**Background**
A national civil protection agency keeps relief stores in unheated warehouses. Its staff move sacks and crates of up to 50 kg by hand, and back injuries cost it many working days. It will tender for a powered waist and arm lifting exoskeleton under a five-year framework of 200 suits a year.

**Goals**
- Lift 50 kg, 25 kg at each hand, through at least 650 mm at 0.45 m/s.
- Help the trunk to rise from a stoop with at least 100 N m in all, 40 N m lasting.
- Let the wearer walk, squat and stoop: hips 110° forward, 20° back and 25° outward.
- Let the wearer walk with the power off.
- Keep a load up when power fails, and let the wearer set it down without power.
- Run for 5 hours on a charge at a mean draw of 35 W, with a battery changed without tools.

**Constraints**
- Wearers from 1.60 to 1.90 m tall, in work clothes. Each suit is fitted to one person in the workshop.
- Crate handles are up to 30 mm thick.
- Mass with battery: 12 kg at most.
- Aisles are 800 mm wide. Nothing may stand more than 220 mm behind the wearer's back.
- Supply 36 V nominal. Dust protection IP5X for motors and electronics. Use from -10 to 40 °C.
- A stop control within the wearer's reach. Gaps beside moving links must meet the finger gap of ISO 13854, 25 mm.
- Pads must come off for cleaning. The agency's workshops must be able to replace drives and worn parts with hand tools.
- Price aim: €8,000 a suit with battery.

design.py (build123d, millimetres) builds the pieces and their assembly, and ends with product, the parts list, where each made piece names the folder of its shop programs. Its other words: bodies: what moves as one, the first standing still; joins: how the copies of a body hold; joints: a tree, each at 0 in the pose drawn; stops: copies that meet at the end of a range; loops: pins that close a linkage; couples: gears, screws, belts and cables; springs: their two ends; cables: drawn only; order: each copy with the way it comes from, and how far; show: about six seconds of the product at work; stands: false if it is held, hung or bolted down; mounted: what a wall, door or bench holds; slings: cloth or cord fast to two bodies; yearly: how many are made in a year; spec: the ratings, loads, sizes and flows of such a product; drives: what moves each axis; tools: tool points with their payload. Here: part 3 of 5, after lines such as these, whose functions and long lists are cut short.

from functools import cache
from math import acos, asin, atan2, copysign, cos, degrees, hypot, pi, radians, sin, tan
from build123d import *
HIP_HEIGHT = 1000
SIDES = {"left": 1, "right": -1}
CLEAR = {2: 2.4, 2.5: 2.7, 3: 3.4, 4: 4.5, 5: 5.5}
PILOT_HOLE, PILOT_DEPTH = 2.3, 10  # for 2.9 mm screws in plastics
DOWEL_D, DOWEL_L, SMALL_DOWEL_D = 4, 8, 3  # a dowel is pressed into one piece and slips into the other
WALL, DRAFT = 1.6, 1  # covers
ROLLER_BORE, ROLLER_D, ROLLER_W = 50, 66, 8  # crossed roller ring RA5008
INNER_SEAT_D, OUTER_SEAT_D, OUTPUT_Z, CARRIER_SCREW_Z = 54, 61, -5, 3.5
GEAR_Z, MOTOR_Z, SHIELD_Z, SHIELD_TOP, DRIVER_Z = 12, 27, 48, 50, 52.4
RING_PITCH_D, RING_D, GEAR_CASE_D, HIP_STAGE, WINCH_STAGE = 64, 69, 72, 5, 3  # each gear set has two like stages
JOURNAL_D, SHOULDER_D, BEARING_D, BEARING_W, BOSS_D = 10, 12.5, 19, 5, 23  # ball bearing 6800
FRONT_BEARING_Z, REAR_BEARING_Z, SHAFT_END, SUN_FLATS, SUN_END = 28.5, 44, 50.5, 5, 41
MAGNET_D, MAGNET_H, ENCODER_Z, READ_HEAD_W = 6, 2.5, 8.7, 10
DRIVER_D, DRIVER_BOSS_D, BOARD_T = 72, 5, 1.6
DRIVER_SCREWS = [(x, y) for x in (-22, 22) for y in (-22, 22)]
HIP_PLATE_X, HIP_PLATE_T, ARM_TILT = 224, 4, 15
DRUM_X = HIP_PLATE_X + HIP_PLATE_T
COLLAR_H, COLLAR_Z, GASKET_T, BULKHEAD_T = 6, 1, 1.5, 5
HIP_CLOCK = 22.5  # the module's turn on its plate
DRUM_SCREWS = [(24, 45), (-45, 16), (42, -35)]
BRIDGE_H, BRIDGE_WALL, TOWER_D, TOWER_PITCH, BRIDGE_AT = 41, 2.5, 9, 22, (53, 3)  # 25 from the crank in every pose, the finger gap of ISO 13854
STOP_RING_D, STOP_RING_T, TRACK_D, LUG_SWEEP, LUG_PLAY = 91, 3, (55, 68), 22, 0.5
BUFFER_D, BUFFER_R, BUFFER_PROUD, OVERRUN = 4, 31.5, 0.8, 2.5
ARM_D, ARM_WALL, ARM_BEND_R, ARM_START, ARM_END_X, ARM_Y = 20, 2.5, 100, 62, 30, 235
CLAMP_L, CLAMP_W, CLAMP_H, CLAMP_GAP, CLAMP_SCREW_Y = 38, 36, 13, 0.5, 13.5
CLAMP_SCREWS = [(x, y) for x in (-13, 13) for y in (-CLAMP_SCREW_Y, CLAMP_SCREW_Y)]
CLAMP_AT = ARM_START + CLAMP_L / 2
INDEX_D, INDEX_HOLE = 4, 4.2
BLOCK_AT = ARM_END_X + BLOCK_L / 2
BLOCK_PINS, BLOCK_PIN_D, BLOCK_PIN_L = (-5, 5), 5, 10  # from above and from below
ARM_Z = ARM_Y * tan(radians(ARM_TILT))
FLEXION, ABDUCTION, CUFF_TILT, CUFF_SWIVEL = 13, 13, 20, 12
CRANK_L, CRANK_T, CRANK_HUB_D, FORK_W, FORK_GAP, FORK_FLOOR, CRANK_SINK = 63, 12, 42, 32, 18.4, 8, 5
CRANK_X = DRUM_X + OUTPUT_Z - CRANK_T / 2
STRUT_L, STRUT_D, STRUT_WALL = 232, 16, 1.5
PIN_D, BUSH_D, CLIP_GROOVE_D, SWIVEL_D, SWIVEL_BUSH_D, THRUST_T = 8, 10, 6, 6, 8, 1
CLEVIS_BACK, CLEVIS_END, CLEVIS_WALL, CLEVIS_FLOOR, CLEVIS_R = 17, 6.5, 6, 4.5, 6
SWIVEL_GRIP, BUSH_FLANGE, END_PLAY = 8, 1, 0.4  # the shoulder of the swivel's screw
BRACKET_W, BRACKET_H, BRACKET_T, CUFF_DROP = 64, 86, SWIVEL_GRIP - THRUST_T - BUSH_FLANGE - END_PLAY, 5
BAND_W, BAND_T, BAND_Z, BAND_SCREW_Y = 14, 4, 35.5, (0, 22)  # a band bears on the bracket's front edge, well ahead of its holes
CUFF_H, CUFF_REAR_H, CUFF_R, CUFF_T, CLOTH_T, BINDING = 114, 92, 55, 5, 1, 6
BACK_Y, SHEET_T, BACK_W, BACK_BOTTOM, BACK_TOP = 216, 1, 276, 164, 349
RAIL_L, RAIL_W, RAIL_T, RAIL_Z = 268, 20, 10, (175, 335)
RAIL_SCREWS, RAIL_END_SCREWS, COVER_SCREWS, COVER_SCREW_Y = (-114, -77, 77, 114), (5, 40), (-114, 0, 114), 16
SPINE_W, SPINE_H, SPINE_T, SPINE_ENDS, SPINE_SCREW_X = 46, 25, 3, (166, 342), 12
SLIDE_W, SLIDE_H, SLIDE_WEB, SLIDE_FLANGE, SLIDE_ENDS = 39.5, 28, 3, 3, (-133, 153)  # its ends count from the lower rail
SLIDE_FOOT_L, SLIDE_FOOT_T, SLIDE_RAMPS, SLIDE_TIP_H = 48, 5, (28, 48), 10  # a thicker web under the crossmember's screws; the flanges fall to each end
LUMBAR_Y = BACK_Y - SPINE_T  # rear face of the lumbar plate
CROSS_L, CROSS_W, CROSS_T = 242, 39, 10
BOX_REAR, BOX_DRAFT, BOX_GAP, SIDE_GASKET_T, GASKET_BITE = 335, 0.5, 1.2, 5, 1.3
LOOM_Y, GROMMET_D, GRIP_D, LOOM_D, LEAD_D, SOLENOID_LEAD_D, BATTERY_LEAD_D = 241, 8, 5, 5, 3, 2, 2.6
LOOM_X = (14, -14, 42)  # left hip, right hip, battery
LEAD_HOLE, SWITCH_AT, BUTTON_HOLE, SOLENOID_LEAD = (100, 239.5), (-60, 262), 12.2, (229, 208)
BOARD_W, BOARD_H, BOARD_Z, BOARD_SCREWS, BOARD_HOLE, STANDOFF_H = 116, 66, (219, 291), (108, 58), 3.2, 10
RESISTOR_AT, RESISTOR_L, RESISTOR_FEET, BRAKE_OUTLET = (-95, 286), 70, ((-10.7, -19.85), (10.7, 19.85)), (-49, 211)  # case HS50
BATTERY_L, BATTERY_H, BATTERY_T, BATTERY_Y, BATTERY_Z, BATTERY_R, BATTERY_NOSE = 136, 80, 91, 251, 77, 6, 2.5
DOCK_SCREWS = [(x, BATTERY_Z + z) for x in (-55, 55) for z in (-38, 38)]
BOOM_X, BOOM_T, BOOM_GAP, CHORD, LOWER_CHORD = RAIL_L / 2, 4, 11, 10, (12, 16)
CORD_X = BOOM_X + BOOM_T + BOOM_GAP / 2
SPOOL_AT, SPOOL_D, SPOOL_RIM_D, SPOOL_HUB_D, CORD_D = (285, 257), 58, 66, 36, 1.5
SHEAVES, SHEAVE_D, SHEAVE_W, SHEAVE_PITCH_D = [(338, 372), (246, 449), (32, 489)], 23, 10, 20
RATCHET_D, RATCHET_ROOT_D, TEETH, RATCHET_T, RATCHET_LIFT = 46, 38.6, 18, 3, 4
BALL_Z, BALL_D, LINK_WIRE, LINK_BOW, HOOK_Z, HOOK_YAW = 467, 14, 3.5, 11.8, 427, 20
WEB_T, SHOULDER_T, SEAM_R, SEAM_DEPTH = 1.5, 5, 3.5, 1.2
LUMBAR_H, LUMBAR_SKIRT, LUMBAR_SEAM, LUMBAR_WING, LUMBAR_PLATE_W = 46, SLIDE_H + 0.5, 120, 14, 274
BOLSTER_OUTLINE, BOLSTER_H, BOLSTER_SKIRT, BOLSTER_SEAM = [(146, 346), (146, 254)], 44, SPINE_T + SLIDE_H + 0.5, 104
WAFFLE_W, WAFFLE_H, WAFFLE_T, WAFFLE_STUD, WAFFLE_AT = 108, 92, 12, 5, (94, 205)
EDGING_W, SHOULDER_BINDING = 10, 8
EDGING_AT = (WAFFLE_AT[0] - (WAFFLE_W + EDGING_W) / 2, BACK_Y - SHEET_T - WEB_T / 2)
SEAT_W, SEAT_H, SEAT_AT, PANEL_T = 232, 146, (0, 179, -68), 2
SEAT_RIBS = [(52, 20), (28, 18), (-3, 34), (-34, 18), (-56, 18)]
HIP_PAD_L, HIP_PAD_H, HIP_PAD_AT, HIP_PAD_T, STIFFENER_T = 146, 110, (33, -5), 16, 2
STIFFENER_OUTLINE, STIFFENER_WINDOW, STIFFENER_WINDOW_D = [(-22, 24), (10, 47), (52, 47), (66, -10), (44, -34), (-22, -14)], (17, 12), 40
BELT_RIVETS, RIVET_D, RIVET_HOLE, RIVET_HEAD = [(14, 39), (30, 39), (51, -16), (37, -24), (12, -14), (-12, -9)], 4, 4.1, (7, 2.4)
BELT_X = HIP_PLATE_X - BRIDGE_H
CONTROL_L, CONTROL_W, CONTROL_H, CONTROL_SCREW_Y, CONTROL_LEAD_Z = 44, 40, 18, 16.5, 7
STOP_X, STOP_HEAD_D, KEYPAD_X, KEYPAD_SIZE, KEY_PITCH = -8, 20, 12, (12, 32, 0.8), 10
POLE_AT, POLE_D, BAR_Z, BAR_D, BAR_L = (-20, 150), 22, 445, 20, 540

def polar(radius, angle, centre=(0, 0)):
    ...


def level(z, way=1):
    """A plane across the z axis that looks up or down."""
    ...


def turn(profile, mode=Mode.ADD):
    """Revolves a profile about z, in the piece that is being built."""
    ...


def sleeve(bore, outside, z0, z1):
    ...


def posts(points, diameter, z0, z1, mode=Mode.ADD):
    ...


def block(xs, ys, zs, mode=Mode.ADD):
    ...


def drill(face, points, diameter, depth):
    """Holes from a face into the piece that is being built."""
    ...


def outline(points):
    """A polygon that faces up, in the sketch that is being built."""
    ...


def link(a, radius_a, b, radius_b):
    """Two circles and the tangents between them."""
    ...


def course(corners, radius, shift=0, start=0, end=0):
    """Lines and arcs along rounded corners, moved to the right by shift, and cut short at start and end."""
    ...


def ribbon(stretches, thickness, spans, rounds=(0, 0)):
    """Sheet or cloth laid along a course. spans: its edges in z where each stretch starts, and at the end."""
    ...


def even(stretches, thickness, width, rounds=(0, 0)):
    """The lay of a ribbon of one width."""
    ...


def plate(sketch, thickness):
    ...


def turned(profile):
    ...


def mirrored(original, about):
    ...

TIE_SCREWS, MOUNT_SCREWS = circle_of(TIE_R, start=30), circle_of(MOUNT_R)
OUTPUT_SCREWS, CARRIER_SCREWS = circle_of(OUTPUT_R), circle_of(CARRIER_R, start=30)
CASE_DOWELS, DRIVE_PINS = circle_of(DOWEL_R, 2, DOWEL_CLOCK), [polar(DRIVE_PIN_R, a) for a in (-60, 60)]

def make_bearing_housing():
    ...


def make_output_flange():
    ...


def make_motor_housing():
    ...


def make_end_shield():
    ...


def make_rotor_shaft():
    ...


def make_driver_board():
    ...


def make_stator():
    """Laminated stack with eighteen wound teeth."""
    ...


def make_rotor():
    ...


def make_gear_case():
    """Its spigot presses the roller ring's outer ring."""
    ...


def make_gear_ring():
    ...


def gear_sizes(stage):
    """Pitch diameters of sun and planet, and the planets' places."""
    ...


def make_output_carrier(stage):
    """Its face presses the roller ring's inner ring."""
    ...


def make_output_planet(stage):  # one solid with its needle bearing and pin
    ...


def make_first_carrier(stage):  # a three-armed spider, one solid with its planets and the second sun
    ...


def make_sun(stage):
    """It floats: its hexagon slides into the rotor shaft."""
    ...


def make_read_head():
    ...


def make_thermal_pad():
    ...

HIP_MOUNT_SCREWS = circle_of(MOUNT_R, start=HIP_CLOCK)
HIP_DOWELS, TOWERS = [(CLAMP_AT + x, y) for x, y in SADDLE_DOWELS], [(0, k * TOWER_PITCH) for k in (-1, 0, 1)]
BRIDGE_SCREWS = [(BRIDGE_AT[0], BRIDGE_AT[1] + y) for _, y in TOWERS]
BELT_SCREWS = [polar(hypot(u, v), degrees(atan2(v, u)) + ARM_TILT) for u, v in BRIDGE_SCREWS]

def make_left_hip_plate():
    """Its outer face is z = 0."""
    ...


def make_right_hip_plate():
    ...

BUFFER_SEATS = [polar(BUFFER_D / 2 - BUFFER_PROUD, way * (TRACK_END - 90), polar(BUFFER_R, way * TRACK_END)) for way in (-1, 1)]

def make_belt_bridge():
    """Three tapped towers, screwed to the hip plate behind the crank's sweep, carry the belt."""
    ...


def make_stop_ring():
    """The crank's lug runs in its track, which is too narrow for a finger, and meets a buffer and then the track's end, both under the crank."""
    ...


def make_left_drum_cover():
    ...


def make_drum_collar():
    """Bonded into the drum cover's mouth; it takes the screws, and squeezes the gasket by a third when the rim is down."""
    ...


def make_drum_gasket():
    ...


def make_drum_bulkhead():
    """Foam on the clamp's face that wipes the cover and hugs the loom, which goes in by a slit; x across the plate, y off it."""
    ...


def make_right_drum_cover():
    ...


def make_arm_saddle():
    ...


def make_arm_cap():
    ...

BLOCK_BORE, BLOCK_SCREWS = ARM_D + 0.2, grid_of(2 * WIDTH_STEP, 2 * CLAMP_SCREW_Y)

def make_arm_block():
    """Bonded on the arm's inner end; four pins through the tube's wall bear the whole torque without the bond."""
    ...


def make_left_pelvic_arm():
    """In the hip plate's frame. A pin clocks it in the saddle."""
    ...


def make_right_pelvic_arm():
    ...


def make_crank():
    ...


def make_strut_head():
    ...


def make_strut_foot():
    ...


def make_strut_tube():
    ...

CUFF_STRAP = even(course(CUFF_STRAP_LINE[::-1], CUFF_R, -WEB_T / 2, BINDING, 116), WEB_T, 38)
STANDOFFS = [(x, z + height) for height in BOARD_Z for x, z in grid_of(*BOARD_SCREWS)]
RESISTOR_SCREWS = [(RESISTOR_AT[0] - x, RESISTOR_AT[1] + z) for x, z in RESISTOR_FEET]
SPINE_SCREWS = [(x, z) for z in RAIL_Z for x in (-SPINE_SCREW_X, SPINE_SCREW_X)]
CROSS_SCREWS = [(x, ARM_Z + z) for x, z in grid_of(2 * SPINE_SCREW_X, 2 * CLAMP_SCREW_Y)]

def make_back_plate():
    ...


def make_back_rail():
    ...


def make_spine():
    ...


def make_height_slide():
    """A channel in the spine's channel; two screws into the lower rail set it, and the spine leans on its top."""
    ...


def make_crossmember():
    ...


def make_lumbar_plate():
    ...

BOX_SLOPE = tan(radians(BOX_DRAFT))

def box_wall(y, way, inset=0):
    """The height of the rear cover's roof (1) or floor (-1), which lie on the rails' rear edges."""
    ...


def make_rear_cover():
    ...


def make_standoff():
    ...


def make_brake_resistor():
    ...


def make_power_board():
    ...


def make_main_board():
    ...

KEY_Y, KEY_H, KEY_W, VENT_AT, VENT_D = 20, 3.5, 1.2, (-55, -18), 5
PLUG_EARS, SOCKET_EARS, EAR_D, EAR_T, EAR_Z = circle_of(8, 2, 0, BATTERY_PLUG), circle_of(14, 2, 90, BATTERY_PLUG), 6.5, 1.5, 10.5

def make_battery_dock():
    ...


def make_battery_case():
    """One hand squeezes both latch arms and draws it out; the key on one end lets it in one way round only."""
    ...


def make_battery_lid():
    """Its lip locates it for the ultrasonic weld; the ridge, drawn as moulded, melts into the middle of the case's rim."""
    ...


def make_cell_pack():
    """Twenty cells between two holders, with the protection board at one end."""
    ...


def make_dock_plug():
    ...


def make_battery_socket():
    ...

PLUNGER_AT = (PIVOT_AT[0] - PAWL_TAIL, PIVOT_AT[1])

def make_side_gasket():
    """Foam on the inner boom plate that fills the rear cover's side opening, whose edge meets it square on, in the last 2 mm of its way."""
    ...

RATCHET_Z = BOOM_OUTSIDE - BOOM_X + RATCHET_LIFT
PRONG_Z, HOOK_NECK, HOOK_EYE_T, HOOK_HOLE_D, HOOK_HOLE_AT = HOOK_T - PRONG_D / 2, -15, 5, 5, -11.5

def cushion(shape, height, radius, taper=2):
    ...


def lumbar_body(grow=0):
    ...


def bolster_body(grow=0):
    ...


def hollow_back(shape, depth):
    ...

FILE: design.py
def lumbar_wings():
    with BuildSketch() as wings:  # the pelvic arms pass behind the pad's ends
        with GridLocations(2 * LUMBAR_PLATE_W, 0, 2, 1):
            Rectangle(LUMBAR_PLATE_W, 2 * BACK_TOP)
    return wings.sketch


@cache
def make_lumbar_pad():
    with BuildPart() as piece:
        add(lumbar_body())
        for width, height, middle, depth in ((250, 98, 80.5, 7), (246, 88, 82, 26), (SLIDE_W + 4, 160, 120, LUMBAR_SKIRT)):
            with BuildSketch(mode=Mode.PRIVATE) as recess:  # room for the frame
                with Locations((0, middle)):
                    Rectangle(width, height)
            hollow_back(recess.sketch, depth)
        hollow_back(lumbar_wings(), LUMBAR_WING)
    return piece.part


@cache
def make_bolster():
    with BuildPart() as piece:
        add(bolster_body())
        for width, height, middle, depth in ((2 * BACK_W, 40, 343, 7), (SPINE_W + 3, 140, 300, BOLSTER_SKIRT), (250, 52, 290, 24)):
            with BuildSketch(mode=Mode.PRIVATE) as recess:  # room for the frame
                with Locations((0, middle)):
                    Rectangle(width, height)
            hollow_back(recess.sketch, depth)
    return piece.part


def pad_cover(body, skirt):
    """Cloth drawn over a pad."""
    with BuildPart() as piece:
        add(body(CLOTH_T))
        add(body(), mode=Mode.SUBTRACT)
        split(bisect_by=level(skirt))
    return piece.part


@cache
def make_lumbar_cover():
    return pad_cover(lumbar_body, LUMBAR_SKIRT)


@cache
def make_bolster_cover():
    return pad_cover(bolster_body, BOLSTER_SKIRT)


@cache
def make_waffle_pad():
    with BuildPart() as piece:
        with BuildSketch():
            RectangleRounded(WAFFLE_W, WAFFLE_H, 5)
        extrude(amount=WAFFLE_T, taper=2)
        with BuildSketch(level(WAFFLE_T)):
            with GridLocations(17, 17.5, 6, 5):
                Rectangle(14.5, 15)
        extrude(amount=WAFFLE_STUD, taper=22)
    return piece.part


def rounded(length, width, radius):
    with BuildSketch() as shape:
        RectangleRounded(length, width, radius)
    return shape.sketch


@cache
def make_seat_panel():
    return plate(rounded(SEAT_W, SEAT_H, 26), PANEL_T)


@cache
def make_seat_pad():
    with BuildPart() as piece:
        extrude(rounded(SEAT_W - 14, SEAT_H - 6, 20), 4, taper=2)
        for middle, width in SEAT_RIBS:
            with Locations((0, middle, 4)):
                add(cushion(rounded(SEAT_W - 32, width, 8), 9, 6.5))
    return piece.part


@cache
def make_belt_panel():
    with BuildPart() as piece:
        extrude(rounded(HIP_PAD_L, HIP_PAD_H, 24), PANEL_T)
        heads, rivets = ([(y - HIP_PAD_AT[0], z - HIP_PAD_AT[1]) for y, z in places] for places in (BELT_SCREWS, BELT_RIVETS))
        drill(level(PANEL_T), rivets, RIVET_HOLE, PANEL_T)
        drill(level(PANEL_T), heads, 10, PANEL_T)  # the belt's screws are reached through it
    return piece.part


@cache
def make_hip_pad():
    with BuildPart() as piece:
        extrude(rounded(HIP_PAD_L - 26, HIP_PAD_H - 8, 20), 4, taper=2)
        with GridLocations(0, 30, 1, 3):
            add(cushion(rounded(HIP_PAD_L - 36, 28, 13), HIP_PAD_T, 10))
    return piece.part


@cache
def make_belt_rivet():
    (head_d, head_h), grip = RIVET_HEAD, STIFFENER_T + PANEL_T
    with BuildPart() as piece:
        with BuildSketch(Plane.XZ):
            with BuildLine():
                for z, way in ((0, 1), (-grip, -1)):
                    TangentArc((0, z + way * head_h), (head_d / 2, z), tangent=(1, 0))
                Polyline((head_d / 2, 0), (RIVET_D / 2, 0), (RIVET_D / 2, -grip), (head_d / 2, -grip))
                Line((0, head_h), (0, -grip - head_h))
            make_face()
        revolve(axis=Axis.Z)
    return piece.part


@cache
def make_belt_stiffener():
    """The belt panel is riveted to it round its edge."""
    with BuildPart() as piece:
        with BuildSketch() as blank:
            outline(STIFFENER_OUTLINE)
            fillet(blank.vertices(), 14)
            with Locations(STIFFENER_WINDOW):
                Circle(STIFFENER_WINDOW_D / 2, mode=Mode.SUBTRACT)
        extrude(amount=STIFFENER_T / 2, both=True)
        drill(level(STIFFENER_T), BELT_RIVETS, RIVET_HOLE, 2 * STIFFENER_T)
        drill(level(STIFFENER_T), BELT_SCREWS, CLEAR[4], 2 * STIFFENER_T)
    return piece.part


# ---------------------------------------------------------------- shoulder straps, drawn as (y, z) and laid along x
def over_bar(back, front, radius):
    """The corner of a strap that rises from back, lies over the stand's bar and falls to front."""
    centre, ways = Vector(POLE_AT[1], BAR_Z + BAR_D / 2 - radius), []
    for end, hand in ((back, -1), (front, 1)):
        reach = centre - Vector(end)
        ways.append(reach.normalized().rotate(Axis.Z, hand * degrees(asin(radius / reach.length))))
    corner = Vector(back) + ways[0] * ((Vector(front) - Vector(back)).cross(ways[1]).Z / ways[0].cross(ways[1]).Z)
    return corner.X, corner.Y


# The strap's root goes round a bar and up behind it, where the bar's screws squeeze it on the back plate
STRAP_BAR_L, STRAP_BAR_W, STRAP_BAR_T, STRAP_HEAD_HOLE, ROOT_LAP = 92, 10, 3, 9, 14
STRAP_BAR_X, STRAP_BAR_Y, STRAP_BAR_UNDER = sum(RAIL_SCREWS[2:]) / 2, BACK_Y - SHEET_T - WEB_T, RAIL_Z[1] - STRAP_BAR_W / 2
ROOT_Y, SHOULDER_R, SHOULDER_END = STRAP_BAR_Y - STRAP_BAR_T - WEB_T - SHOULDER_T, 14, (112, 228)
SHOULDER_LINE = [(ROOT_Y, STRAP_BAR_UNDER), (ROOT_Y, 360), over_bar((ROOT_Y, 360), SHOULDER_END, SHOULDER_R), SHOULDER_END]
SHOULDER_SPANS, SHOULDER_TIP_R = [(50, 142)] * 3 + [(82, 182)] * 2 + [(126, 188)], 26


def shoulder_face(side):
    spans = [sorted((side * a, side * b)) for a, b in SHOULDER_SPANS]
    return course(SHOULDER_LINE, SHOULDER_R, SHOULDER_T + WEB_T / 2), WEB_T, spans, (0, SHOULDER_TIP_R)


def shoulder_cloth(side):
    stretches, _, spans, rounds = shoulder_face(side)
    under, turn_r = Vector(STRAP_BAR_Y - STRAP_BAR_T / 2, STRAP_BAR_UNDER), (STRAP_BAR_T + WEB_T) / 2
    bight = Edge.make_three_point_arc(*(under + polar(turn_r, a) for a in (0, -90, -180)))
    return [Edge.make_line(((bight @ 0).X, RAIL_Z[1] + ROOT_LAP), bight @ 0), bight, *stretches], WEB_T, spans[:2] + spans, rounds


def shoulder_foam(side):
    return course(SHOULDER_LINE, SHOULDER_R, SHOULDER_T / 2, 18), SHOULDER_T, *shoulder_face(side)[2:]


@cache
def make_strap_bar():
    with BuildPart() as piece:
        extrude(rounded(STRAP_BAR_L, STRAP_BAR_W, 2), STRAP_BAR_T)
        drill(level(STRAP_BAR_T), [(x - STRAP_BAR_X, 0) for x in RAIL_SCREWS[2:]], CLEAR[4], STRAP_BAR_T)
    return piece.part


@cache
def make_left_shoulder_strap():
    screws = [(RAIL_Z[1], x) for x in RAIL_SCREWS[2:]]
    with BuildPart() as piece:
        add(ribbon(*shoulder_cloth(1)))
        drill(Plane.YZ.offset(BACK_Y), screws, CLEAR[4], SHEET_T + WEB_T)
        drill(Plane.YZ.offset(STRAP_BAR_Y - STRAP_BAR_T), screws, STRAP_HEAD_HOLE, WEB_T)
    return piece.part


@cache
def make_right_shoulder_strap():
    return mirrored(make_left_shoulder_strap(), Plane.XY)


@cache
def make_left_shoulder_pad():
    return ribbon(*shoulder_foam(1))


@cache
def make_right_shoulder_pad():
    return mirrored(make_left_shoulder_pad(), Plane.XY)


SHOULDER_FRONT = course(SHOULDER_LINE, SHOULDER_R, SHOULDER_T + 1.5 * WEB_T)[-1]
SHOULDER_FACING = (0, (SHOULDER_FRONT % 0).Y, -(SHOULDER_FRONT % 0).X)


def on_shoulder(x, up, off=0):
    """A point of webbing that lies on a shoulder strap's front, or so far off it, so far up from its end."""
    point = SHOULDER_FRONT @ 1 - (SHOULDER_FRONT % 0) * up + Vector(SHOULDER_FACING[1:]) * off
    return x, point.X, point.Y


@cache
def make_shoulder_binding():
    """Tape round the edge of a shoulder strap's front; y runs up from the strap's end."""
    top, (wide, narrow) = SHOULDER_FRONT.length, SHOULDER_SPANS[-2:]
    with BuildPart() as piece:  # its turn over the edge isn't drawn
        with BuildSketch() as tape:
            outline([(wide[0], top), (narrow[0], 0), (narrow[1], 0), (wide[1], top)])
            fillet(tape.vertices().group_by(Axis.Y)[0], SHOULDER_TIP_R)
            offset(amount=-SHOULDER_BINDING, mode=Mode.SUBTRACT)
            split(bisect_by=Plane.XZ.offset(SHOULDER_BINDING + 1 - top))
        extrude(amount=CLOTH_T / 2, both=True)
    return piece.part


# ---------------------------------------------------------------- where the links stand
HIP = Pos(0, 0, HIP_HEIGHT)


def facing(origin, z_dir, x_dir):
    return HIP * Plane(origin, x_dir=x_dir, z_dir=z_dir).location


def sideways(way, x, at=(0, 0), clock=0):
    return facing((x, *at), (way, 0, 0), (0, *polar(1, clock)))


def forward(x, y, z):
    return facing((x, y, z), (0, -1, 0), (1, 0, 0))


def rearward(x, y, z):
    return facing((x, y, z), (0, 1, 0), (-1, 0, 0))


def upright(x, y, z, way=1):
    return facing((x, y, z), (0, 0, way), (1, 0, 0))


def on_box(x, y, way):
    return facing((x, y, box_wall(y, way)), (0, BOX_SLOPE, way), (1, 0, 0))


def both(place):
    return [place(side) for side in SIDES.values()]


def on_each(frames, *places):
    return [frame * place for frame in frames for place in places]


def at_points(points, z, way=1):
    return [Pos(x, y, z) * Rot(X=90 - 90 * way) for x, y in points]


def on_booms(points, x, way=1):
    """Places along x on both booms; way 1 looks outward."""
    return [sideways(side * way, side * x, p) for side in SIDES.values() for p in points]


def on_hips(points, x, way=1):
    """The same for points of the hip plates."""
    return on_booms([polar(hypot(u, v), degrees(atan2(v, u)) + ARM_TILT) for u, v in points], x, way)


HIP_PLATES = both(lambda s: sideways(s, s * DRUM_X, clock=ARM_TILT))
STOP_RINGS = both(lambda s: sideways(-s, s * HIP_PLATE_X, clock=ARM_TILT + HIP_CLOCK))
LOOM_CLOCK = HIP_CLOCK - 60  # where each hip's loom comes down between two lobes
MODULES = (both(lambda s: sideways(s, s * DRUM_X, clock=ARM_TILT + LOOM_CLOCK - 60 * s))
           + both(lambda s: sideways(-s, s * BOOM_X, SPOOL_AT, 180)))
OUTPUTS = both(lambda s: sideways(s, s * DRUM_X, clock=-90 - FLEXION)) + MODULES[2:]
CRANKS = both(lambda s: HIP * Pos(s * CRANK_X, 0, 0) * Rot(X=-FLEXION) * Rot(Z=90 - 90 * s))
FORKS = on_each(CRANKS, Pos(0, 0, -CRANK_L))
STRUTS = on_each(FORKS, Rot(Y=-ABDUCTION))
FEET = on_each(STRUTS, Pos(0, 0, -STRUT_L))
CLEVISES = on_each(FEET, Rot(Y=-CUFF_TILT))
SWIVELS = [clevis * Rot(X=s * CUFF_SWIVEL) for clevis, s in zip(CLEVISES, SIDES.values())]
BRACKETS = on_each(SWIVELS, Plane.YZ.offset(-CLEVIS_BACK - THRUST_T - BRACKET_T).location)
CUFFS = [swivel * Pos(0, 0, -CUFF_DROP) * Rot(X=90 - 90 * s) for swivel, s in zip(SWIVELS, SIDES.values())]
HINGES = [FORKS[0], CLEVISES[0], FORKS[1], CLEVISES[1]]
SPOOLS = on_booms([SPOOL_AT], BOOM_X)
PAWL_X = BOOM_X + RATCHET_Z + RATCHET_T / 2
SOLENOIDS = both(lambda s: upright(s * PAWL_X, *PLUNGER_AT, -1))
CORD_Y = SHEAVES[2][0] - SHEAVE_PITCH_D / 2
HOOKS = both(lambda s: HIP * Pos(s * CORD_X, CORD_Y, HOOK_Z) * Rot(Z=s * (HOOK_YAW - 90)) * Rot(X=90))
HOOK_BODIES = on_each(HOOKS, Pos(0, 0, -HOOK_EYE_T / 2))
DOCK = rearward(0, BATTERY_Y, BATTERY_Z)
RESISTOR = rearward(RESISTOR_AT[0], BACK_Y, RESISTOR_AT[1])
SHOULDER_BINDINGS = both(lambda s: facing(on_shoulder(0, 0), SHOULDER_FACING, (1, 0, 0)) * Pos(Z=-CLOTH_T / 2) * Rot(Y=90 - 90 * s))


def on_cuff(x, y, z):
    return tuple((HIP.inverse() * CUFFS[0] * Pos(x, y, z)).position)


def on_cuff_end(beyond, z, off=0):
    """A point of webbing that lies on the cuff strap's rear end, or so far off it."""
    end = CUFF_STRAP[0][0]
    return on_cuff(*(end @ 0 - (end % 0) * beyond + Vector(0, 0, WEB_T + off).cross(end % 0) + Vector(0, 0, z)))


# ---------------------------------------------------------------- webbing
# name: the sides that have it, width, the way it faces, bend radius, and its corners as on the left side
AHEAD, BEHIND, LEFT, RIGHT, PAIR = (0, -1, 0), (0, 1, 0), (1,), (-1,), (1, -1)
LOCK_T, SNAP_T, SNAP_SLOT, FRONT_LOCK_Y = 3, 4.5, 4, -33
EAR_Y = FRONT_LOCK_Y + LOCK_T + 2 * WEB_T
SIDE_STRAP = 25, -Vector(SHOULDER_FACING), 60, [(191, 68, 61), *(on_shoulder(x, up, LOCK_T + WEB_T) for x, up in ((176, -106), (157, -12)))]
UNDER_PANEL, ON_SEAT, ON_LUMBAR = BELT_X - STIFFENER_T - PANEL_T - WEB_T / 2, SEAT_AT[1] + WEB_T / 2, LUMBAR_Y - SHEET_T - LUMBAR_H - CLOTH_T - WEB_T / 2
UPPER_SEAT_STRAP, LOWER_SEAT_STRAP = ((25, (0.7, 0.7, 0), 0, [(UNDER_PANEL - 0.7, 112, z), (130, 159, z - 34)]) for z in (5, -56))
REAR_SUSPENDER = 25, AHEAD, 900, [(88, 177, -398), *((x, ON_SEAT + LOCK_T + WEB_T, z) for x, z in ((78, -300), (66, -171)))]

CUFF_END_FACING = Vector(on_cuff_end(0, 0, 1)) - Vector(on_cuff_end(0, 0))
STRAPS = {
    "Shoulder loop": (PAIR, 25, SHOULDER_FACING, 0, [on_shoulder(93, 186), on_shoulder(179, 186)]),
    "Shoulder band": (PAIR, 20, SHOULDER_FACING, 0, [on_shoulder(112, 84), on_shoulder(183, 84)]),
    "Left side strap": (LEFT, *SIDE_STRAP),
    "Right side strap": (RIGHT, *SIDE_STRAP),
    "Chest strap": (RIGHT, 20, AHEAD, 200, [on_shoulder(118, 70), on_shoulder(123, -30), (128, 98, 97)]),
    "Chest tab": (LEFT, 20, SHOULDER_FACING, 0, [on_shoulder(184, 111), on_shoulder(138, 111)]),  # the chest strap clips to it
    "Lumbar strap": (RIGHT, 25, (0.5, -0.85, 0), 3, [(146, ON_LUMBAR + 0.7, 101), (164, 176, 101), (219, 140, 101)]),
    "Height strap": (PAIR, 20, AHEAD, 60, [(88, 193, 254), (88, 190, 205), (88, ON_LUMBAR, 146), (88, ON_LUMBAR, 124)]),
    "Waffle edging": (PAIR, EDGING_W, AHEAD, 0, [(*EDGING_AT, WAFFLE_AT[1] + z) for z in (WAFFLE_H / 2, -WAFFLE_H / 2)]),
    "Left upper seat strap": (LEFT, *UPPER_SEAT_STRAP),
    "Right upper seat strap": (RIGHT, *UPPER_SEAT_STRAP),
    "Left lower seat strap": (LEFT, *LOWER_SEAT_STRAP),
    "Right lower seat strap": (RIGHT, *LOWER_SEAT_STRAP),
    "Left rear suspender": (LEFT, *REAR_SUSPENDER),
    "Right rear suspender": (RIGHT, *REAR_SUSPENDER),
    "Belt ear": (PAIR, 38, (1, -1, 0), 3, [(UNDER_PANEL, EAR_Y + 60, -38), (UNDER_PANEL, EAR_Y, -38), (143, EAR_Y, -38)]),  # carries the front tab
    "Front suspender": (PAIR, 25, BEHIND, 30, [on_cuff(-106, -81, 20), on_cuff(-72, -81, 74), (176, -100, -150), (168, FRONT_LOCK_Y, -112), (165, FRONT_LOCK_Y, -77)]),
    "Left belt end": (LEFT, 38, BEHIND, 0, [(176.5, -35, 21), (128, -45, -16)]),
    "Right belt end": (RIGHT, 38, (1, 0.5, 0), 0, [(174.5, -38, 10), (161, -57.5, -34)]),
    "Cuff tail": (PAIR, 25, CUFF_END_FACING, 10, [on_cuff_end(-30, 12), on_cuff_end(0, -16), on_cuff_end(30, -44, 46)]),
}
# An adjustable strap goes on in one piece round its buckle's bar; each fold: its skew, angle and radius, and the flat length after it
HAIRPIN_R = (LOCK_T + WEB_T) / 2
ROUND_BAR = (0, 180, HAIRPIN_R)
SIDE_TAIL = [(*ROUND_BAR, 92), (-45, -180, 3, 50), (-38, 180, 6, 52)]
REAR_FALL = [(*ROUND_BAR, 23), (-9, -85.5, 6, 21.25), (50, 82.5, 6, 152), (-43, 65.5, 6, 68)]
FOLDS = {
    "Left side strap": SIDE_TAIL, "Right side strap": SIDE_TAIL,
    "Left upper seat strap": [(*ROUND_BAR, 40), (29, -180, HAIRPIN_R, 152)],
    "Right upper seat strap": [(*ROUND_BAR, 40), (37, -173, HAIRPIN_R, 152)],
    "Left lower seat strap": [(*ROUND_BAR, 60)], "Right lower seat strap": [(*ROUND_BAR, 60)],
    "Left rear suspender": REAR_FALL, "Right rear suspender": REAR_FALL,
    "Front suspender": [(*ROUND_BAR, 70)],
    "Left belt end": [(*ROUND_BAR, 14), (13, -180, HAIRPIN_R, 90), (32, 52, 40, 30), (41, -70, 8, 105)],
    "Right belt end": [(*ROUND_BAR, 14), (0, -180, 3, 57), (50, 42, 44, 50), (-50, -90, 14, 78)],
    "Cuff tail": [(0, 180, (SNAP_T + WEB_T) / 2, 55), (0, -180, HAIRPIN_R, 88)],  # its spare length lies behind it
}
SIDE_LAP, SEAT_LAP = [(-60, 107, 3, 23), (-8, -23, 3, 40)], [(27, -45, HAIRPIN_R, 54)]
LAPS = {  # on which they are box-stitched to the belt panels
    "Left belt end": [(38, 83, HAIRPIN_R, 22)], "Right belt end": [(58, 149, HAIRPIN_R, 40)], "Left side strap": SIDE_LAP, "Right side strap": SIDE_LAP,
    **{name: SEAT_LAP for name in STRAPS if name.endswith("seat strap")}}
SUSPENDERS = [name for name in STRAPS if name.endswith("suspender")]
LAP_WIDTHS, LOOP_RAMP, LOCK_BAR_AT = 1.5, 30, 11


def sewn_loop(bar, lap):
    """The folds round a buckle's bar and back onto the webbing, where the end is box-stitched."""
    ramp = (bar - 2 * HAIRPIN_R * (1 - cos(radians(LOOP_RAMP)))) / sin(radians(LOOP_RAMP))
    return [(0, 180, (bar + WEB_T) / 2, bar + 2), (0, LOOP_RAMP, HAIRPIN_R, ramp - 0.2), (0, -LOOP_RAMP, HAIRPIN_R, lap)]


SNAPPED_STRAPS = ("Chest strap", "Lumbar strap", "Cuff tail", "Chest tab")
FOLDS |= {name: sewn_loop(SNAP_T, LAP_WIDTHS * STRAPS[name][1]) for name in SNAPPED_STRAPS if name not in FOLDS}
CUFF_LOOP, TAB_LOOP = [*sewn_loop(SNAP_T, 6.3), (0, 50, CUFF_R + 1.5 * WEB_T + 0.1, 2)], sewn_loop(LOCK_T, LAP_WIDTHS * 25)
# name: the length of its first leg, its folds and its lap. The two legs of a seat tab are stitched through the seat panel between them
TABS = {
    "Shoulder tab": (56, TAB_LOOP, []), "Rear tab": (56, TAB_LOOP, []), "Front tab": (49, TAB_LOOP, []),
    **{f"{side.title()} seat tab": (10.5, [(*ROUND_BAR, 13.5), (-27 * s, 45, HAIRPIN_R, 38)], [(27 * s, -45, HAIRPIN_R, 37)]) for side, s in SIDES.items()}}


def strap_plane(name, side=1):
    """x along the strap's chord, y the way it faces, z across it."""
    _, _, faces, _, corners = STRAPS[name]
    start, end, faces = (Vector(side * x, y, z) for x, y, z in (corners[0], corners[-1], faces))
    return Plane(start, x_dir=end - start, z_dir=(end - start).cross(faces))


@cache
def strap_lay(name):
    _, width, _, radius, corners = STRAPS[name]
    flat = [strap_plane(name).to_local_coords(Vector(corner)) for corner in corners]
    return even(course([(p.X, p.Y) for p in flat], radius), WEB_T, width)


def strap_folds(name, table=FOLDS):
    return [(skew * STRAPS[name][0][0], *rest) for skew, *rest in table.get(name, [])]


def fold_on(place, half, run, folds):
    """A flat run of webbing and the folds after it, in the piece that is being built; a skew fold winds along its crease like a screw."""
    for (skew, angle, radius, length), next_skew in zip([(0, 0, 0, run), *folds], [fold[0] for fold in folds] + [0]):
        if angle:
            crease, rise = place * Rot(Z=skew), copysign(radius, angle)
            creep, axis = -rise * radians(angle) * tan(radians(skew)), Axis((0, 0, rise), (0, -rise, 0)).located(crease)
            with BuildSketch(crease * Plane.YZ.location) as section:
                Rectangle(2 * half / cos(radians(skew)), WEB_T)
            if skew:
                hand = copysign(1, creep)
                wound = Edge.make_helix(abs(360 * creep / angle), abs(creep), radius, lefthand=hand * rise > 0)
                sweep(section.sketch.face(), crease * Plane((0, 0, rise), x_dir=(0, 0, -rise), z_dir=(0, hand, 0)).location * wound, is_frenet=True)
            else:
                revolve(section.sketch, axis, abs(angle))
            place = crease * Pos(0, creep, rise) * Rot(Y=-angle) * Pos(Z=-rise) * Rot(Z=-skew)
        if length:
            with BuildSketch(place) as flat:
                outline([(along - y * tan(radians(slant)), y) for along, slant, y in
                         ((0, skew, half), (0, skew, -half), (length, next_skew, -half), (length, next_skew, half))])
            extrude(flat.sketch, WEB_T / 2, both=True)
            place *= Pos(length, 0)


def webbing(lay, folds, lap=()):
    """A ribbon, the folds that go on from its end, and the lap that is folded from its start."""
    stretches, thickness, spans, rounds = lay
    first, last = (lying_on(edge, edge.length) for edge in (stretches[0], stretches[-1]))
    half, plain = spans[-1][1], stretches[1:] if lap else stretches
    with BuildPart() as piece:
        if lap:
            fold_on(first * Rot(Z=180), half, stretches[0].length, lap)
        if plain:
            add(ribbon(plain, thickness, spans, rounds))
        fold_on(last, half, 0, folds)
    return piece.part


@cache
def make_strap(name):
    return webbing(strap_lay(name), strap_folds(name), strap_folds(name, LAPS))


@cache
def make_cuff_strap():
    return webbing(CUFF_STRAP, CUFF_LOOP)


def tab_lay(name):
    """Drawn about its ladder lock."""
    return even(course([(LOCK_BAR_AT + TABS[name][0], 0), (LOCK_BAR_AT, 0)], 0), WEB_T, 25)


@cache
def make_tab(name):
    return webbing(tab_lay(name), *TABS[name][1:])


def hung(name):
    return [HIP * strap_plane(name, side).location * make_strap(name) for side in STRAPS[name][0]]


def lying_on(edge, distance, hand=1):
    """A place on a straight stretch: x along it, z off its face."""
    point = edge @ (distance < 0) + (edge % 0) * distance
    return Plane(point, x_dir=edge % 0, z_dir=Vector(0, 0, hand).cross(edge % 0)).location


def on_strap(name, distance, stretch=0):
    """Places on each copy of a strap, so far along one stretch, or back from its end."""
    place = lying_on(strap_lay(name)[0][stretch], distance)
    return [HIP * strap_plane(name, side).location * place for side in STRAPS[name][0]]


def lock_size(width):
    """A ladder lock's length, and that of its slots."""
    length = 16 + width / 2
    return length, length / 5.5


def in_bight(name, slot=None):
    """Places of the buckles round whose bar a strap turns."""
    return on_strap(name, strap_lay(name)[0][-1].length + (slot or lock_size(STRAPS[name][1])[1]) / 2, -1)


def bar_edge(slot, width, thickness):
    """The round edge on which a strap turns, in the middle slot of the buckle that is being built."""
    with Locations((-slot / 2, 0, (WEB_T + thickness) / 2)):
        Cylinder(thickness / 2, width, rotation=(90, 0, 0))


@cache
def make_ladder_lock(width):  # the toothed lip that pinches the strap's tail isn't drawn
    (length, slot), half = lock_size(width), width / 2 + 0.6
    with BuildPart() as piece:
        with BuildSketch(level(WEB_T / 2)):
            RectangleRounded(length, width + 8, 3)
            with GridLocations(length / 3.4, 0, 3, 1):
                Rectangle(slot, 2 * half, mode=Mode.SUBTRACT)
        extrude(amount=LOCK_T)
        bar_edge(slot, 2 * half, LOCK_T)
        for side in (-1, 1):
            block((3 - length / 2, length / 2 - 3), (side * half, side * (width / 2 + 4)), (-1.2, WEB_T / 2))
    return piece.part


@cache
def make_belt_hook():
    """A ladder lock with a tongue that hooks over the other belt buckle's end bar."""
    with BuildPart() as piece:
        add(make_ladder_lock(38))
        for xs, zs in (((17, 25), (0, 3)), ((22.5, 25), (0, 8.5)), ((16, 25), (6.5, 8.5))):
            block(xs, (-12, 12), [WEB_T / 2 + z for z in zs])
    return piece.part


@cache
def make_snap_buckle(width):
    with BuildPart() as piece:  # plug and socket have one shape
        with BuildSketch(level(WEB_T / 2)):
            RectangleRounded(16, width + 7, 3)
            add(link((12, 0), 14, (24, 0), 11))
            Rectangle(SNAP_SLOT, width + 1, mode=Mode.SUBTRACT)
            with Locations((18, -6), (18, 6)):
                SlotOverall(18, 4, mode=Mode.SUBTRACT)
        extrude(amount=SNAP_T)
        bar_edge(SNAP_SLOT, width + 1, SNAP_T)
    return piece.part


LOCKED_STRAPS = {  # the tab that holds each strap's ladder lock
    "Left side strap": "Shoulder tab", "Right side strap": "Shoulder tab", "Left rear suspender": "Rear tab", "Right rear suspender": "Rear tab",
    "Front suspender": "Front tab", **{name: f"{name.split()[0]} seat tab" for name in STRAPS if name.endswith("seat strap")}}
LADDER_LOCKS = [place for name in LOCKED_STRAPS for place in in_bight(name)] + on_each(on_strap("Right side strap", -75, -1), Rot(X=180))
SMALL_LOCKS = on_strap("Height strap", 16, 2)
CUFF_MOUTH = lying_on(CUFF_STRAP[0][-1], CUFF_STRAP[0][-1].length)
CUFF_BUCKLES = on_each(CUFFS, CUFF_MOUTH * Pos(X=SNAP_SLOT / 2))
BELT_BUCKLES = in_bight("Left belt end") + on_each(CUFFS, CUFF_MOUTH * Pos(-32, 0, WEB_T))
SNAP_BUCKLES = [place for name in SNAPPED_STRAPS for place in in_bight(name, SNAP_SLOT)]


def looped(tab):
    """The copies of a tab, each round the end bar of its ladder lock."""
    first_leg = Rot(X=-90) if TABS[tab][2] else Pos(Z=2 * HAIRPIN_R) * Rot(X=90)
    return [place * first_leg * make_tab(tab) for strap, holder in LOCKED_STRAPS.items() if holder == tab for place in in_bight(strap)]

# The hand control: its screws squeeze the left side strap between case and back
CONTROL = on_strap("Left side strap", -60, -1)[0] * Rot(Y=180)
CONTROL_GRIP, CONTROL_SCREWS = 0.6, [(0, -CONTROL_SCREW_Y), (0, CONTROL_SCREW_Y)]


@cache
def make_control_case():
    with BuildPart() as piece:
        with BuildSketch(level(CONTROL_GRIP)):
            RectangleRounded(CONTROL_L, CONTROL_W, 6)
        extrude(amount=CONTROL_H - CONTROL_GRIP)
        fillet(piece.edges().group_by(Axis.Z)[-1], 3)
        with BuildSketch():
            RectangleRounded(CONTROL_L - 2 * WALL, 2 * CONTROL_SCREW_Y - 7, 4)
        extrude(amount=CONTROL_H - WALL, mode=Mode.SUBTRACT)
        drill(level(CONTROL_H), [(STOP_X, 0)], BUTTON_HOLE, WALL)  # for the stop button
        block((KEYPAD_X - 1, KEYPAD_X + 1), (-4, 4), (CONTROL_H - WALL, CONTROL_H), Mode.SUBTRACT)  # for the keypad's tail
        drill(Plane.YZ.offset(CONTROL_L / 2), [(0, CONTROL_LEAD_Z)], GRIP_D, WALL)
        posts(CONTROL_SCREWS, PILOT_HOLE, 0, 9, Mode.SUBTRACT)
    return piece.part


@cache
def make_control_back():
    with BuildPart() as piece:
        with BuildSketch(level(-CONTROL_GRIP)):
            RectangleRounded(CONTROL_L, CONTROL_W, 6)
        extrude(amount=-WALL)
        for side in (-1, 1):
            block((-12, 12), (side * 13.5, side * CONTROL_W / 2), (-CONTROL_GRIP, CONTROL_GRIP))
        drill(level(CONTROL_GRIP), CONTROL_SCREWS, CLEAR[3], 2 * WALL)
    return piece.part


@cache
def make_push_button():
    return turned([(0, -12), (12, -12), (12, 0), (16, 0), (16, 2, 1), (11, 2), (11, 4, 0.8), (0, 4)])


@cache
def make_stop_button():
    return turned([(0, -12), (12, -12), (12, 0), (16, 0), (16, 2, 1), (9, 2), (9, 5), (STOP_HEAD_D, 5), (STOP_HEAD_D, 9, 2), (0, 9)])


@cache
def make_keypad():
    """Raise, assist level and lower; a lamp in the middle key tells charge and faults."""
    with BuildPart() as piece:
        extrude(rounded(*KEYPAD_SIZE[:2], 3), KEYPAD_SIZE[2])
        posts([(0, k * KEY_PITCH) for k in (-1, 0, 1)], 8, 0, 1.4)
    return piece.part


@cache
def make_button_nut():
    with BuildPart() as piece:
        with BuildSketch(level(-WALL)):
            RegularPolygon(7, 6, major_radius=False)
            Circle(6, mode=Mode.SUBTRACT)
        extrude(amount=-3)
    return piece.part


@cache
def make_display_stand():
    top = HIP_HEIGHT + BAR_Z
    with BuildPart() as piece:
        turn([(0, 0), (440, 0), (440, 6, 2), (44, 6), (44, 30, 6), (POLE_D, 30), (POLE_D, top - 4), (0, top - 4)])  # foot
        with Locations((0, 0, top)):
            Cylinder(BAR_D / 2, BAR_L, rotation=(0, 90, 0))
        knobs = [(side * (BAR_L / 2 - 30), 0) for side in SIDES.values()]
        posts(knobs, 6, top, top + 20)
        with Locations([(x, y, top + 23) for x, y in knobs]):
            Sphere(9)
    return piece.part


# ---------------------------------------------------------------- standard parts
HEADS = {  # diameter, height, key
    "ISO4762": {2: (3.8, 2, 1.5), 2.5: (4.5, 2.5, 2), 3: (5.5, 3, 2.5), 4: (7, 4, 3), 5: (8.5, 5, 4)},
    "ISO7380": {3: (5.7, 1.65, 2), 4: (7.6, 2.2, 2.5), 5: (9.5, 2.75, 3)},
    "ISO10642": {4: (8.96, 2.48, 2.5)}}


def keyed(profile, top, key, depth):
    with BuildPart() as piece:
        turn(profile)
        with BuildSketch(level(top)):
            RegularPolygon(key / 2, 6, major_radius=False)
        extrude(amount=-depth, mode=Mode.SUBTRACT)
    return piece.part


@cache
def make_screw(standard, size, length):
    head, height, key = HEADS[standard][size]
    crown = {"ISO4762": [(size, 0), (head, 0), (head, height, size / 10), (0, height)],
             "ISO7380": [(size, 0), (head, 0), (head, 0.2 * height), (0.8 * head, 0.7 * height), (0.5 * head, height), (0, height)],
             "ISO10642": [(size, -height), (head, 0), (0, 0)]}[standard]
    return keyed([(0, -length), (size, -length, size / 10), *crown], crown[-1][1], key, 0.55 * height)


@cache
def make_tapping_screw(length=9.5):
    return keyed([(0, -length), (0.6, -length), (2.9, 2.3 - length), (2.9, 0), (5.5, 0), (5.5, 2.4, 1), (0, 2.4)], 2.4, 2, 1.3)


@cache
def make_sunk_tapping_screw():
    return keyed([(0, -13), (0.6, -13), (2.9, -10.4), (2.9, -1.7), (5.5, -0.4), (5.5, 0), (0, 0)], 0, 2, 1.1)


WASHER_T = 0.8


@cache
def make_shoulder_screw():
    tip = -SWIVEL_GRIP - 6
    return keyed([(0, tip), (5, tip, 0.5), (5, -SWIVEL_GRIP), (SWIVEL_D - 0.04, -SWIVEL_GRIP), (SWIVEL_D - 0.04, 0), (11, 0),
                  (11, 2.2, 0.4), (0, 2.2)], 2.2, 3, 1.8)


@cache
def make_lock_nut(size, flats, height, crown, flange=0):
    with BuildPart() as piece:
        with BuildSketch():
            RegularPolygon(flats / 2, 6, major_radius=False)
        extrude(amount=height)
        posts([(0, 0)], flats - 0.5, height, crown)
        if flange:
            posts([(0, 0)], flange, 0, 1)
        drill(level(crown), [(0, 0)], size, crown)
    return piece.part


@cache
def make_ring(bore, outside, width):
    """A washer, a bearing's ring, a sleeve or a magnet."""
    return turned(sleeve(bore, outside, 0, width))


@cache
def make_flanged_bush(bore, seat, flange, length, bend=0):
    with BuildPart() as piece:
        turn([(bore + 0.03, 1 - length), (seat + 0.04, 1 - length, 0.3), (seat + 0.04, 0), (flange, 0), (flange, 1), (bore + 0.03, 1)])
        if bend:
            fillet(piece.edges().filter_by(GeomType.CIRCLE).filter_by_position(Axis.Z, 0, 0).sort_by(SortBy.RADIUS)[0], bend)
            fillet(piece.edges().group_by(Axis.Z)[-1].sort_by(SortBy.RADIUS)[0], bend + 1)
    return piece.part


@cache
def make_e_clip():
    with BuildPart() as piece:
        turn(sleeve(CLIP_GROOVE_D, 12, 0, 0.7))
        block((0, 7), (-2.6, 2.6), (0, 0.7), Mode.SUBTRACT)
    return piece.part


@cache
def make_grommet(bore=5.2, hole=GROMMET_D, panel=WALL):  # the grommets' slits, by which they go onto a finished loom, are drawn shut
    lip = hole + 3
    return turned([(bore, -1.5), (lip, -1.5), (lip, 0), (hole, 0), (hole, panel), (lip, panel), (lip, panel + 1.5), (bore, panel + 1.5)])


@cache
def make_tube_grommet():
    bore = ARM_D - 2 * ARM_WALL
    return turned([(5.2, -6), (bore + 0.4, -6, 0.8), (bore + 0.4, 0), (ARM_D - 2, 0), (ARM_D - 2, 1), (5.2, 1, 1.5)])


# ---------------------------------------------------------------- assembly
def copies(piece, places):
    return [place * piece for place in places]


def flat_pair(x, thickness, at=(0, 0), clock=0):
    """Places of one flat piece on both sides, so far out from the middle."""
    return [sideways(1, start, at, clock) for start in (x, -x - thickness)]


def lifted(frames, z):
    return on_each(frames, Pos(0, 0, z))


if __name__ == "__main__":
    long_screw, short_screw, small_screw = (make_screw("ISO7380", *size) for size in ((4, 25), (4, 10), (3, 6)))
    dowel = make_ring(0, DOWEL_D, DOWEL_L)
    pad_y, lumbar_y, slide_y = BACK_Y - SHEET_T, LUMBAR_Y - SHEET_T, LUMBAR_Y - SHEET_T - SLIDE_WEB
    pin_heads = [hinge * Rot(X=90 * s) * Pos(0, 0, FORK_W / 2) for hinge, s in zip(HINGES, (1, 1, -1, -1))]
    bands = on_each(CUFFS, Pos(0, 0, BAND_Z), Pos(0, 0, -BAND_Z))
    lattices = [BRACKETS[0], BRACKETS[1] * Pos(Z=BRACKET_T) * Rot(Y=180)]
    band_screws = on_each(bands, *(Pos(-CLEVIS_BACK - THRUST_T, y) * Rot(Y=90) for y in BAND_SCREW_Y))
    block_pins = [upright(s * BLOCK_AT + x, ARM_Y, ARM_Z + up * (ARM_D / 2 - ARM_WALL), up) for s in PAIR for up in PAIR for x in BLOCK_PINS]
    hip_clamp = [(CLAMP_AT + x, y) for x, y in CLAMP_SCREWS]
    grommets = lifted([on_box(x, LOOM_Y, -1) for x in LOOM_X], -WALL) + [upright(x, LOOM_Y, BATTERY_Z + BATTERY_H / 2) for x in LOOM_X]
    cord_grips = lifted([on_box(*LEAD_HOLE, 1), CONTROL * Pos(CONTROL_L / 2, 0, CONTROL_LEAD_Z) * Rot(Y=90)], -WALL)
    bulkheads = [place * Plane((ARM_START - BULKHEAD_T / 2, 0, 0), x_dir=(0, s, 0), z_dir=(s, 0, 0)).location for place, s in zip(HIP_PLATES, PAIR)]
    tube_mouths = on_booms([(ARM_Y, ARM_Z)], ARM_END_X, -1) + on_each(HIP_PLATES, Pos(ARM_START, 0, CLAMP_H) * Rot(Y=-90))
    cover_screws = [upright(x, BACK_Y + COVER_SCREW_Y, box_wall(BACK_Y + COVER_SCREW_Y - 3, way), way) for way in (-1, 1) for x in COVER_SCREWS]
    assembly = Compound(children=[
        forward(0, BACK_Y, 0) * make_back_plate(),  # Back plate-1
        *copies(make_back_rail(), [upright(0, BACK_Y, z) * Rot(Y=turn_over) for z, turn_over in zip(RAIL_Z, (180, 0))]),  # Back rail
        forward(0, pad_y, 0) * make_spine(),  # Spine-1
        forward(0, lumbar_y, RAIL_Z[0]) * make_height_slide(),  # Height slide-1
        forward(0, LUMBAR_Y, 0) * make_lumbar_plate(),  # Lumbar plate-1
        forward(0, LUMBAR_Y + CROSS_T, 0) * make_crossmember(),  # Crossmember-1
        *copies(short_screw, [forward(x, pad_y, RAIL_Z[0]) for x in RAIL_SCREWS]),  # Back plate screw
        *copies(make_strap_bar(), both(lambda s: forward(s * STRAP_BAR_X, STRAP_BAR_Y, RAIL_Z[1]))),  # Strap bar
        *copies(make_screw("ISO7380", 4, 14), [forward(x, STRAP_BAR_Y - STRAP_BAR_T, RAIL_Z[1]) for x in RAIL_SCREWS]),  # Strap screw
        *copies(make_screw("ISO4762", 5, 16), [forward(x, slide_y, z) for x, z in SPINE_SCREWS[:2]]),  # Slide screw
        *copies(make_screw("ISO4762", 5, 16), [forward(x, lumbar_y - SLIDE_FOOT_T, z) for x, z in CROSS_SCREWS]),  # Crossmember screw
        *copies(make_screw("ISO4762", 5, 12), [forward(x, pad_y - SPINE_T, z) for x, z in SPINE_SCREWS[2:]]),  # Spine screw
        *copies(make_standoff(), [rearward(x, BACK_Y, z) for x, z in STANDOFFS]),  # Standoff
        *copies(small_screw, [forward(x, pad_y, z) for x, z in STANDOFFS]),  # Standoff screw
        RESISTOR * make_brake_resistor(),  # Brake resistor-1
        *copies(make_screw("ISO7380", 3, 8), [forward(x, pad_y, z) for x, z in RESISTOR_SCREWS]),  # Resistor screw
        *copies(make_lock_nut(3, 5.5, 2.4, 4), on_each([RESISTOR], *at_points(RESISTOR_FEET, 2))),  # Resistor nut
        rearward(0, BACK_Y + STANDOFF_H, BOARD_Z[0]) * make_power_board(),  # Power board-1
        rearward(0, BACK_Y + STANDOFF_H, BOARD_Z[1]) * make_main_board(),  # Main board-1
        *copies(small_screw, [rearward(x, BACK_Y + STANDOFF_H + BOARD_T, z) for x, z in STANDOFFS]),  # Board screw
        HIP * make_rear_cover(),  # Rear cover-1
        *copies(short_screw, cover_screws),  # Cover screw
        on_box(*SWITCH_AT, 1) * make_push_button(),  # Power switch-1
        *copies(make_button_nut(), [on_box(*SWITCH_AT, 1), CONTROL * Pos(STOP_X, 0, CONTROL_H)]),  # Button nut
        *copies(make_grommet(), grommets),  # Grommet
        *copies(make_grommet(LEAD_D, GRIP_D), cord_grips),  # Cord grip
        *copies(make_side_gasket(), flat_pair(BOOM_X - SIDE_GASKET_T, SIDE_GASKET_T)),  # Side gasket
        DOCK * make_battery_dock(),  # Battery dock-1
        *copies(make_tapping_screw(), [forward(x, lumbar_y, z) for x, z in DOCK_SCREWS]),  # Dock screw
        DOCK * make_dock_plug(),  # Dock plug-1
        *copies(make_tapping_screw(9.5), on_each([DOCK], *at_points(PLUG_EARS, -EAR_Z - EAR_T, -1))),  # Plug screw
        DOCK * make_battery_case(),  # Battery case-1
        DOCK * make_battery_socket(),  # Battery socket-1
        DOCK * make_cell_pack(),  # Cell pack-1
        DOCK * make_battery_lid(),  # Battery lid-1
        *copies(make_tapping_screw(9.5), on_each([DOCK], *at_points(SOCKET_EARS, EAR_Z + EAR_T))),  # Socket screw
        DOCK * Pos(*VENT_AT, BATTERY_T) * make_ring(0, 2 * VENT_D, 0.3),  # Vent patch-1

        *copies(make_bearing_housing(), MODULES),  # Bearing housing
        *copies(make_ring(57.1, ROLLER_D, ROLLER_W), MODULES),  # Output bearing outer ring
        *copies(make_ring(ROLLER_BORE, 57, ROLLER_W), OUTPUTS),  # Output bearing inner ring
        *copies(make_output_flange(), OUTPUTS),  # Output flange
        *copies(make_screw("ISO4762", 4, 10), on_each(OUTPUTS, *at_points(CARRIER_SCREWS, CARRIER_SCREW_Z, -1))),  # Carrier screw, thread lock
        *copies(make_ring(INNER_SEAT_D + 0.05, 59, 2.6), lifted(OUTPUTS, ENCODER_Z)),  # Output encoder ring
        *copies(make_read_head(), MODULES),  # Output encoder head
        *copies(make_ring(0, SMALL_DOWEL_D, DOWEL_L), on_each(MODULES, *at_points(CASE_DOWELS, GEAR_Z - DOWEL_L / 2))),  # Case dowel
        *copies(dowel, on_each(OUTPUTS, *at_points(DRIVE_PINS, ROLLER_W - DOWEL_L / 2))),  # Drive pin
        *copies(make_gear_case(), MODULES[:2]),  # Hip gear case
        *copies(make_gear_ring(), MODULES[:2]),  # Hip gear ring
        *copies(make_output_carrier(HIP_STAGE), OUTPUTS[:2]),  # Hip output carrier
        *copies(make_output_planet(HIP_STAGE), on_each(OUTPUTS[:2], *at_points(gear_sizes(HIP_STAGE)[2], 0))),  # Hip output planet
        *copies(make_first_carrier(HIP_STAGE), MODULES[:2]),  # Hip first carrier
        *copies(make_sun(HIP_STAGE), MODULES[:2]),  # Hip sun
        *copies(make_gear_case(), MODULES[2:]),  # Winch gear case
        *copies(make_gear_ring(), MODULES[2:]),  # Winch gear ring
        *copies(make_output_carrier(WINCH_STAGE), OUTPUTS[2:]),  # Winch output carrier
        *copies(make_output_planet(WINCH_STAGE), on_each(OUTPUTS[2:], *at_points(gear_sizes(WINCH_STAGE)[2], 0))),  # Winch output planet
        *copies(make_first_carrier(WINCH_STAGE), MODULES[2:]),  # Winch first carrier
        *copies(make_sun(WINCH_STAGE), MODULES[2:]),  # Winch sun
        *copies(make_motor_housing(), MODULES),  # Motor housing
        *copies(make_stator(), MODULES),  # Stator
        *copies(make_rotor(), MODULES),  # Rotor
        *copies(make_rotor_shaft(), MODULES),  # Rotor shaft
        *copies(make_ring(13, BEARING_D, BEARING_W), on_each(MODULES, Pos(Z=FRONT_BEARING_Z), Pos(Z=REAR_BEARING_Z))),  # Rotor bearing outer ring
        *copies(make_ring(JOURNAL_D, 12.9, BEARING_W), on_each(MODULES, Pos(Z=FRONT_BEARING_Z), Pos(Z=REAR_BEARING_Z))),  # Rotor bearing inner ring
        *copies(make_ring(0, MAGNET_D, MAGNET_H), lifted(MODULES, SHAFT_END - MAGNET_H)),  # Rotor encoder magnet
        *copies(make_end_shield(), MODULES),  # End shield
        *copies(make_screw("ISO4762", 3, 45), on_each(MODULES, *at_points(TIE_SCREWS, SHIELD_TOP))),  # Tie screw
        *copies(make_thermal_pad(), MODULES),  # Thermal pad
        *copies(make_driver_board(), lifted(MODULES, DRIVER_Z)),  # Driver board
        *copies(make_screw("ISO4762", 2.5, 6), on_each(MODULES, *at_points(DRIVER_SCREWS, DRIVER_Z + BOARD_T))),  # Driver screw

        HIP_PLATES[0] * make_left_hip_plate(),  # Left hip plate-1
        HIP_PLATES[1] * make_right_hip_plate(),  # Right hip plate-1
        HIP_PLATES[0] * make_left_drum_cover(),  # Left drum cover-1
        HIP_PLATES[1] * make_right_drum_cover(),  # Right drum cover-1
        *copies(make_drum_collar(), flat_pair(DRUM_X + COLLAR_Z, COLLAR_H, clock=ARM_TILT)),  # Drum collar
        *copies(make_drum_gasket(), flat_pair(DRUM_X, GASKET_T, clock=ARM_TILT)),  # Drum gasket
        *copies(make_drum_bulkhead(), bulkheads),  # Drum bulkhead
        HIP_PLATES[0] * make_left_pelvic_arm(),  # Left pelvic arm-1
        HIP_PLATES[1] * make_right_pelvic_arm(),  # Right pelvic arm-1
        *copies(make_arm_saddle(), [place * Pos(CLAMP_AT, 0, CLAMP_H) * Rot(Z=90 - 90 * s) for place, s in zip(HIP_PLATES, PAIR)]),  # Arm saddle
        *copies(make_arm_cap(), on_each(HIP_PLATES, Pos(CLAMP_AT, 0, CLAMP_H) * Rot(X=180))),  # Arm cap
        *copies(long_screw, on_hips(hip_clamp, HIP_PLATE_X, -1)),  # Clamp screw
        *copies(make_ring(0, INDEX_D, 6), on_each(HIP_PLATES, Pos(CLAMP_AT, 0))),  # Index pin
        *copies(make_arm_block(), flat_pair(BLOCK_AT, 0, (ARM_Y, ARM_Z), -90)),  # Arm block
        *copies(make_ring(0, BLOCK_PIN_D, BLOCK_PIN_L), block_pins),  # Block pin
        *copies(make_screw("ISO7380", 4, 18), [forward(s * BLOCK_AT + x, lumbar_y, ARM_Z + z) for s in PAIR for x, z in BLOCK_SCREWS]),  # Block screw
        *copies(make_tube_grommet(), tube_mouths),  # Tube grommet
        *copies(make_stop_ring(), STOP_RINGS),  # Stop ring
        *copies(make_ring(0, BUFFER_D, STOP_RING_T), on_each(STOP_RINGS, *at_points(BUFFER_SEATS, 0))),  # Stop buffer
        *copies(make_screw("ISO10642", 4, 14), on_hips(HIP_MOUNT_SCREWS, HIP_PLATE_X - STOP_RING_T, -1)),  # Hip mount screw, thread lock
        *copies(make_belt_bridge(), flat_pair(BELT_X, BRIDGE_H, BELT_SCREWS[1], ARM_TILT)),  # Belt bridge

        *copies(make_screw("ISO7380", 4, 12), on_hips(BRIDGE_SCREWS, DRUM_X)),  # Bridge screw, thread lock
        *copies(dowel, on_hips(HIP_DOWELS, HIP_PLATE_X)),  # Saddle dowel
        *copies(make_sunk_tapping_screw(), on_hips(DRUM_SCREWS, HIP_PLATE_X, -1)),  # Drum screw

        *copies(make_crank(), CRANKS),  # Crank
        *copies(make_screw("ISO4762", 5, 16), on_each(OUTPUTS[:2], *at_points(OUTPUT_SCREWS, OUTPUT_Z - CRANK_T + CRANK_SINK, -1))),  # Crank screw, thread lock
        *copies(make_strut_head(), STRUTS),  # Strut head
        *copies(make_strut_tube(), STRUTS),  # Strut tube
        *copies(make_strut_foot(), on_each(FEET, Rot(X=180))),  # Strut foot
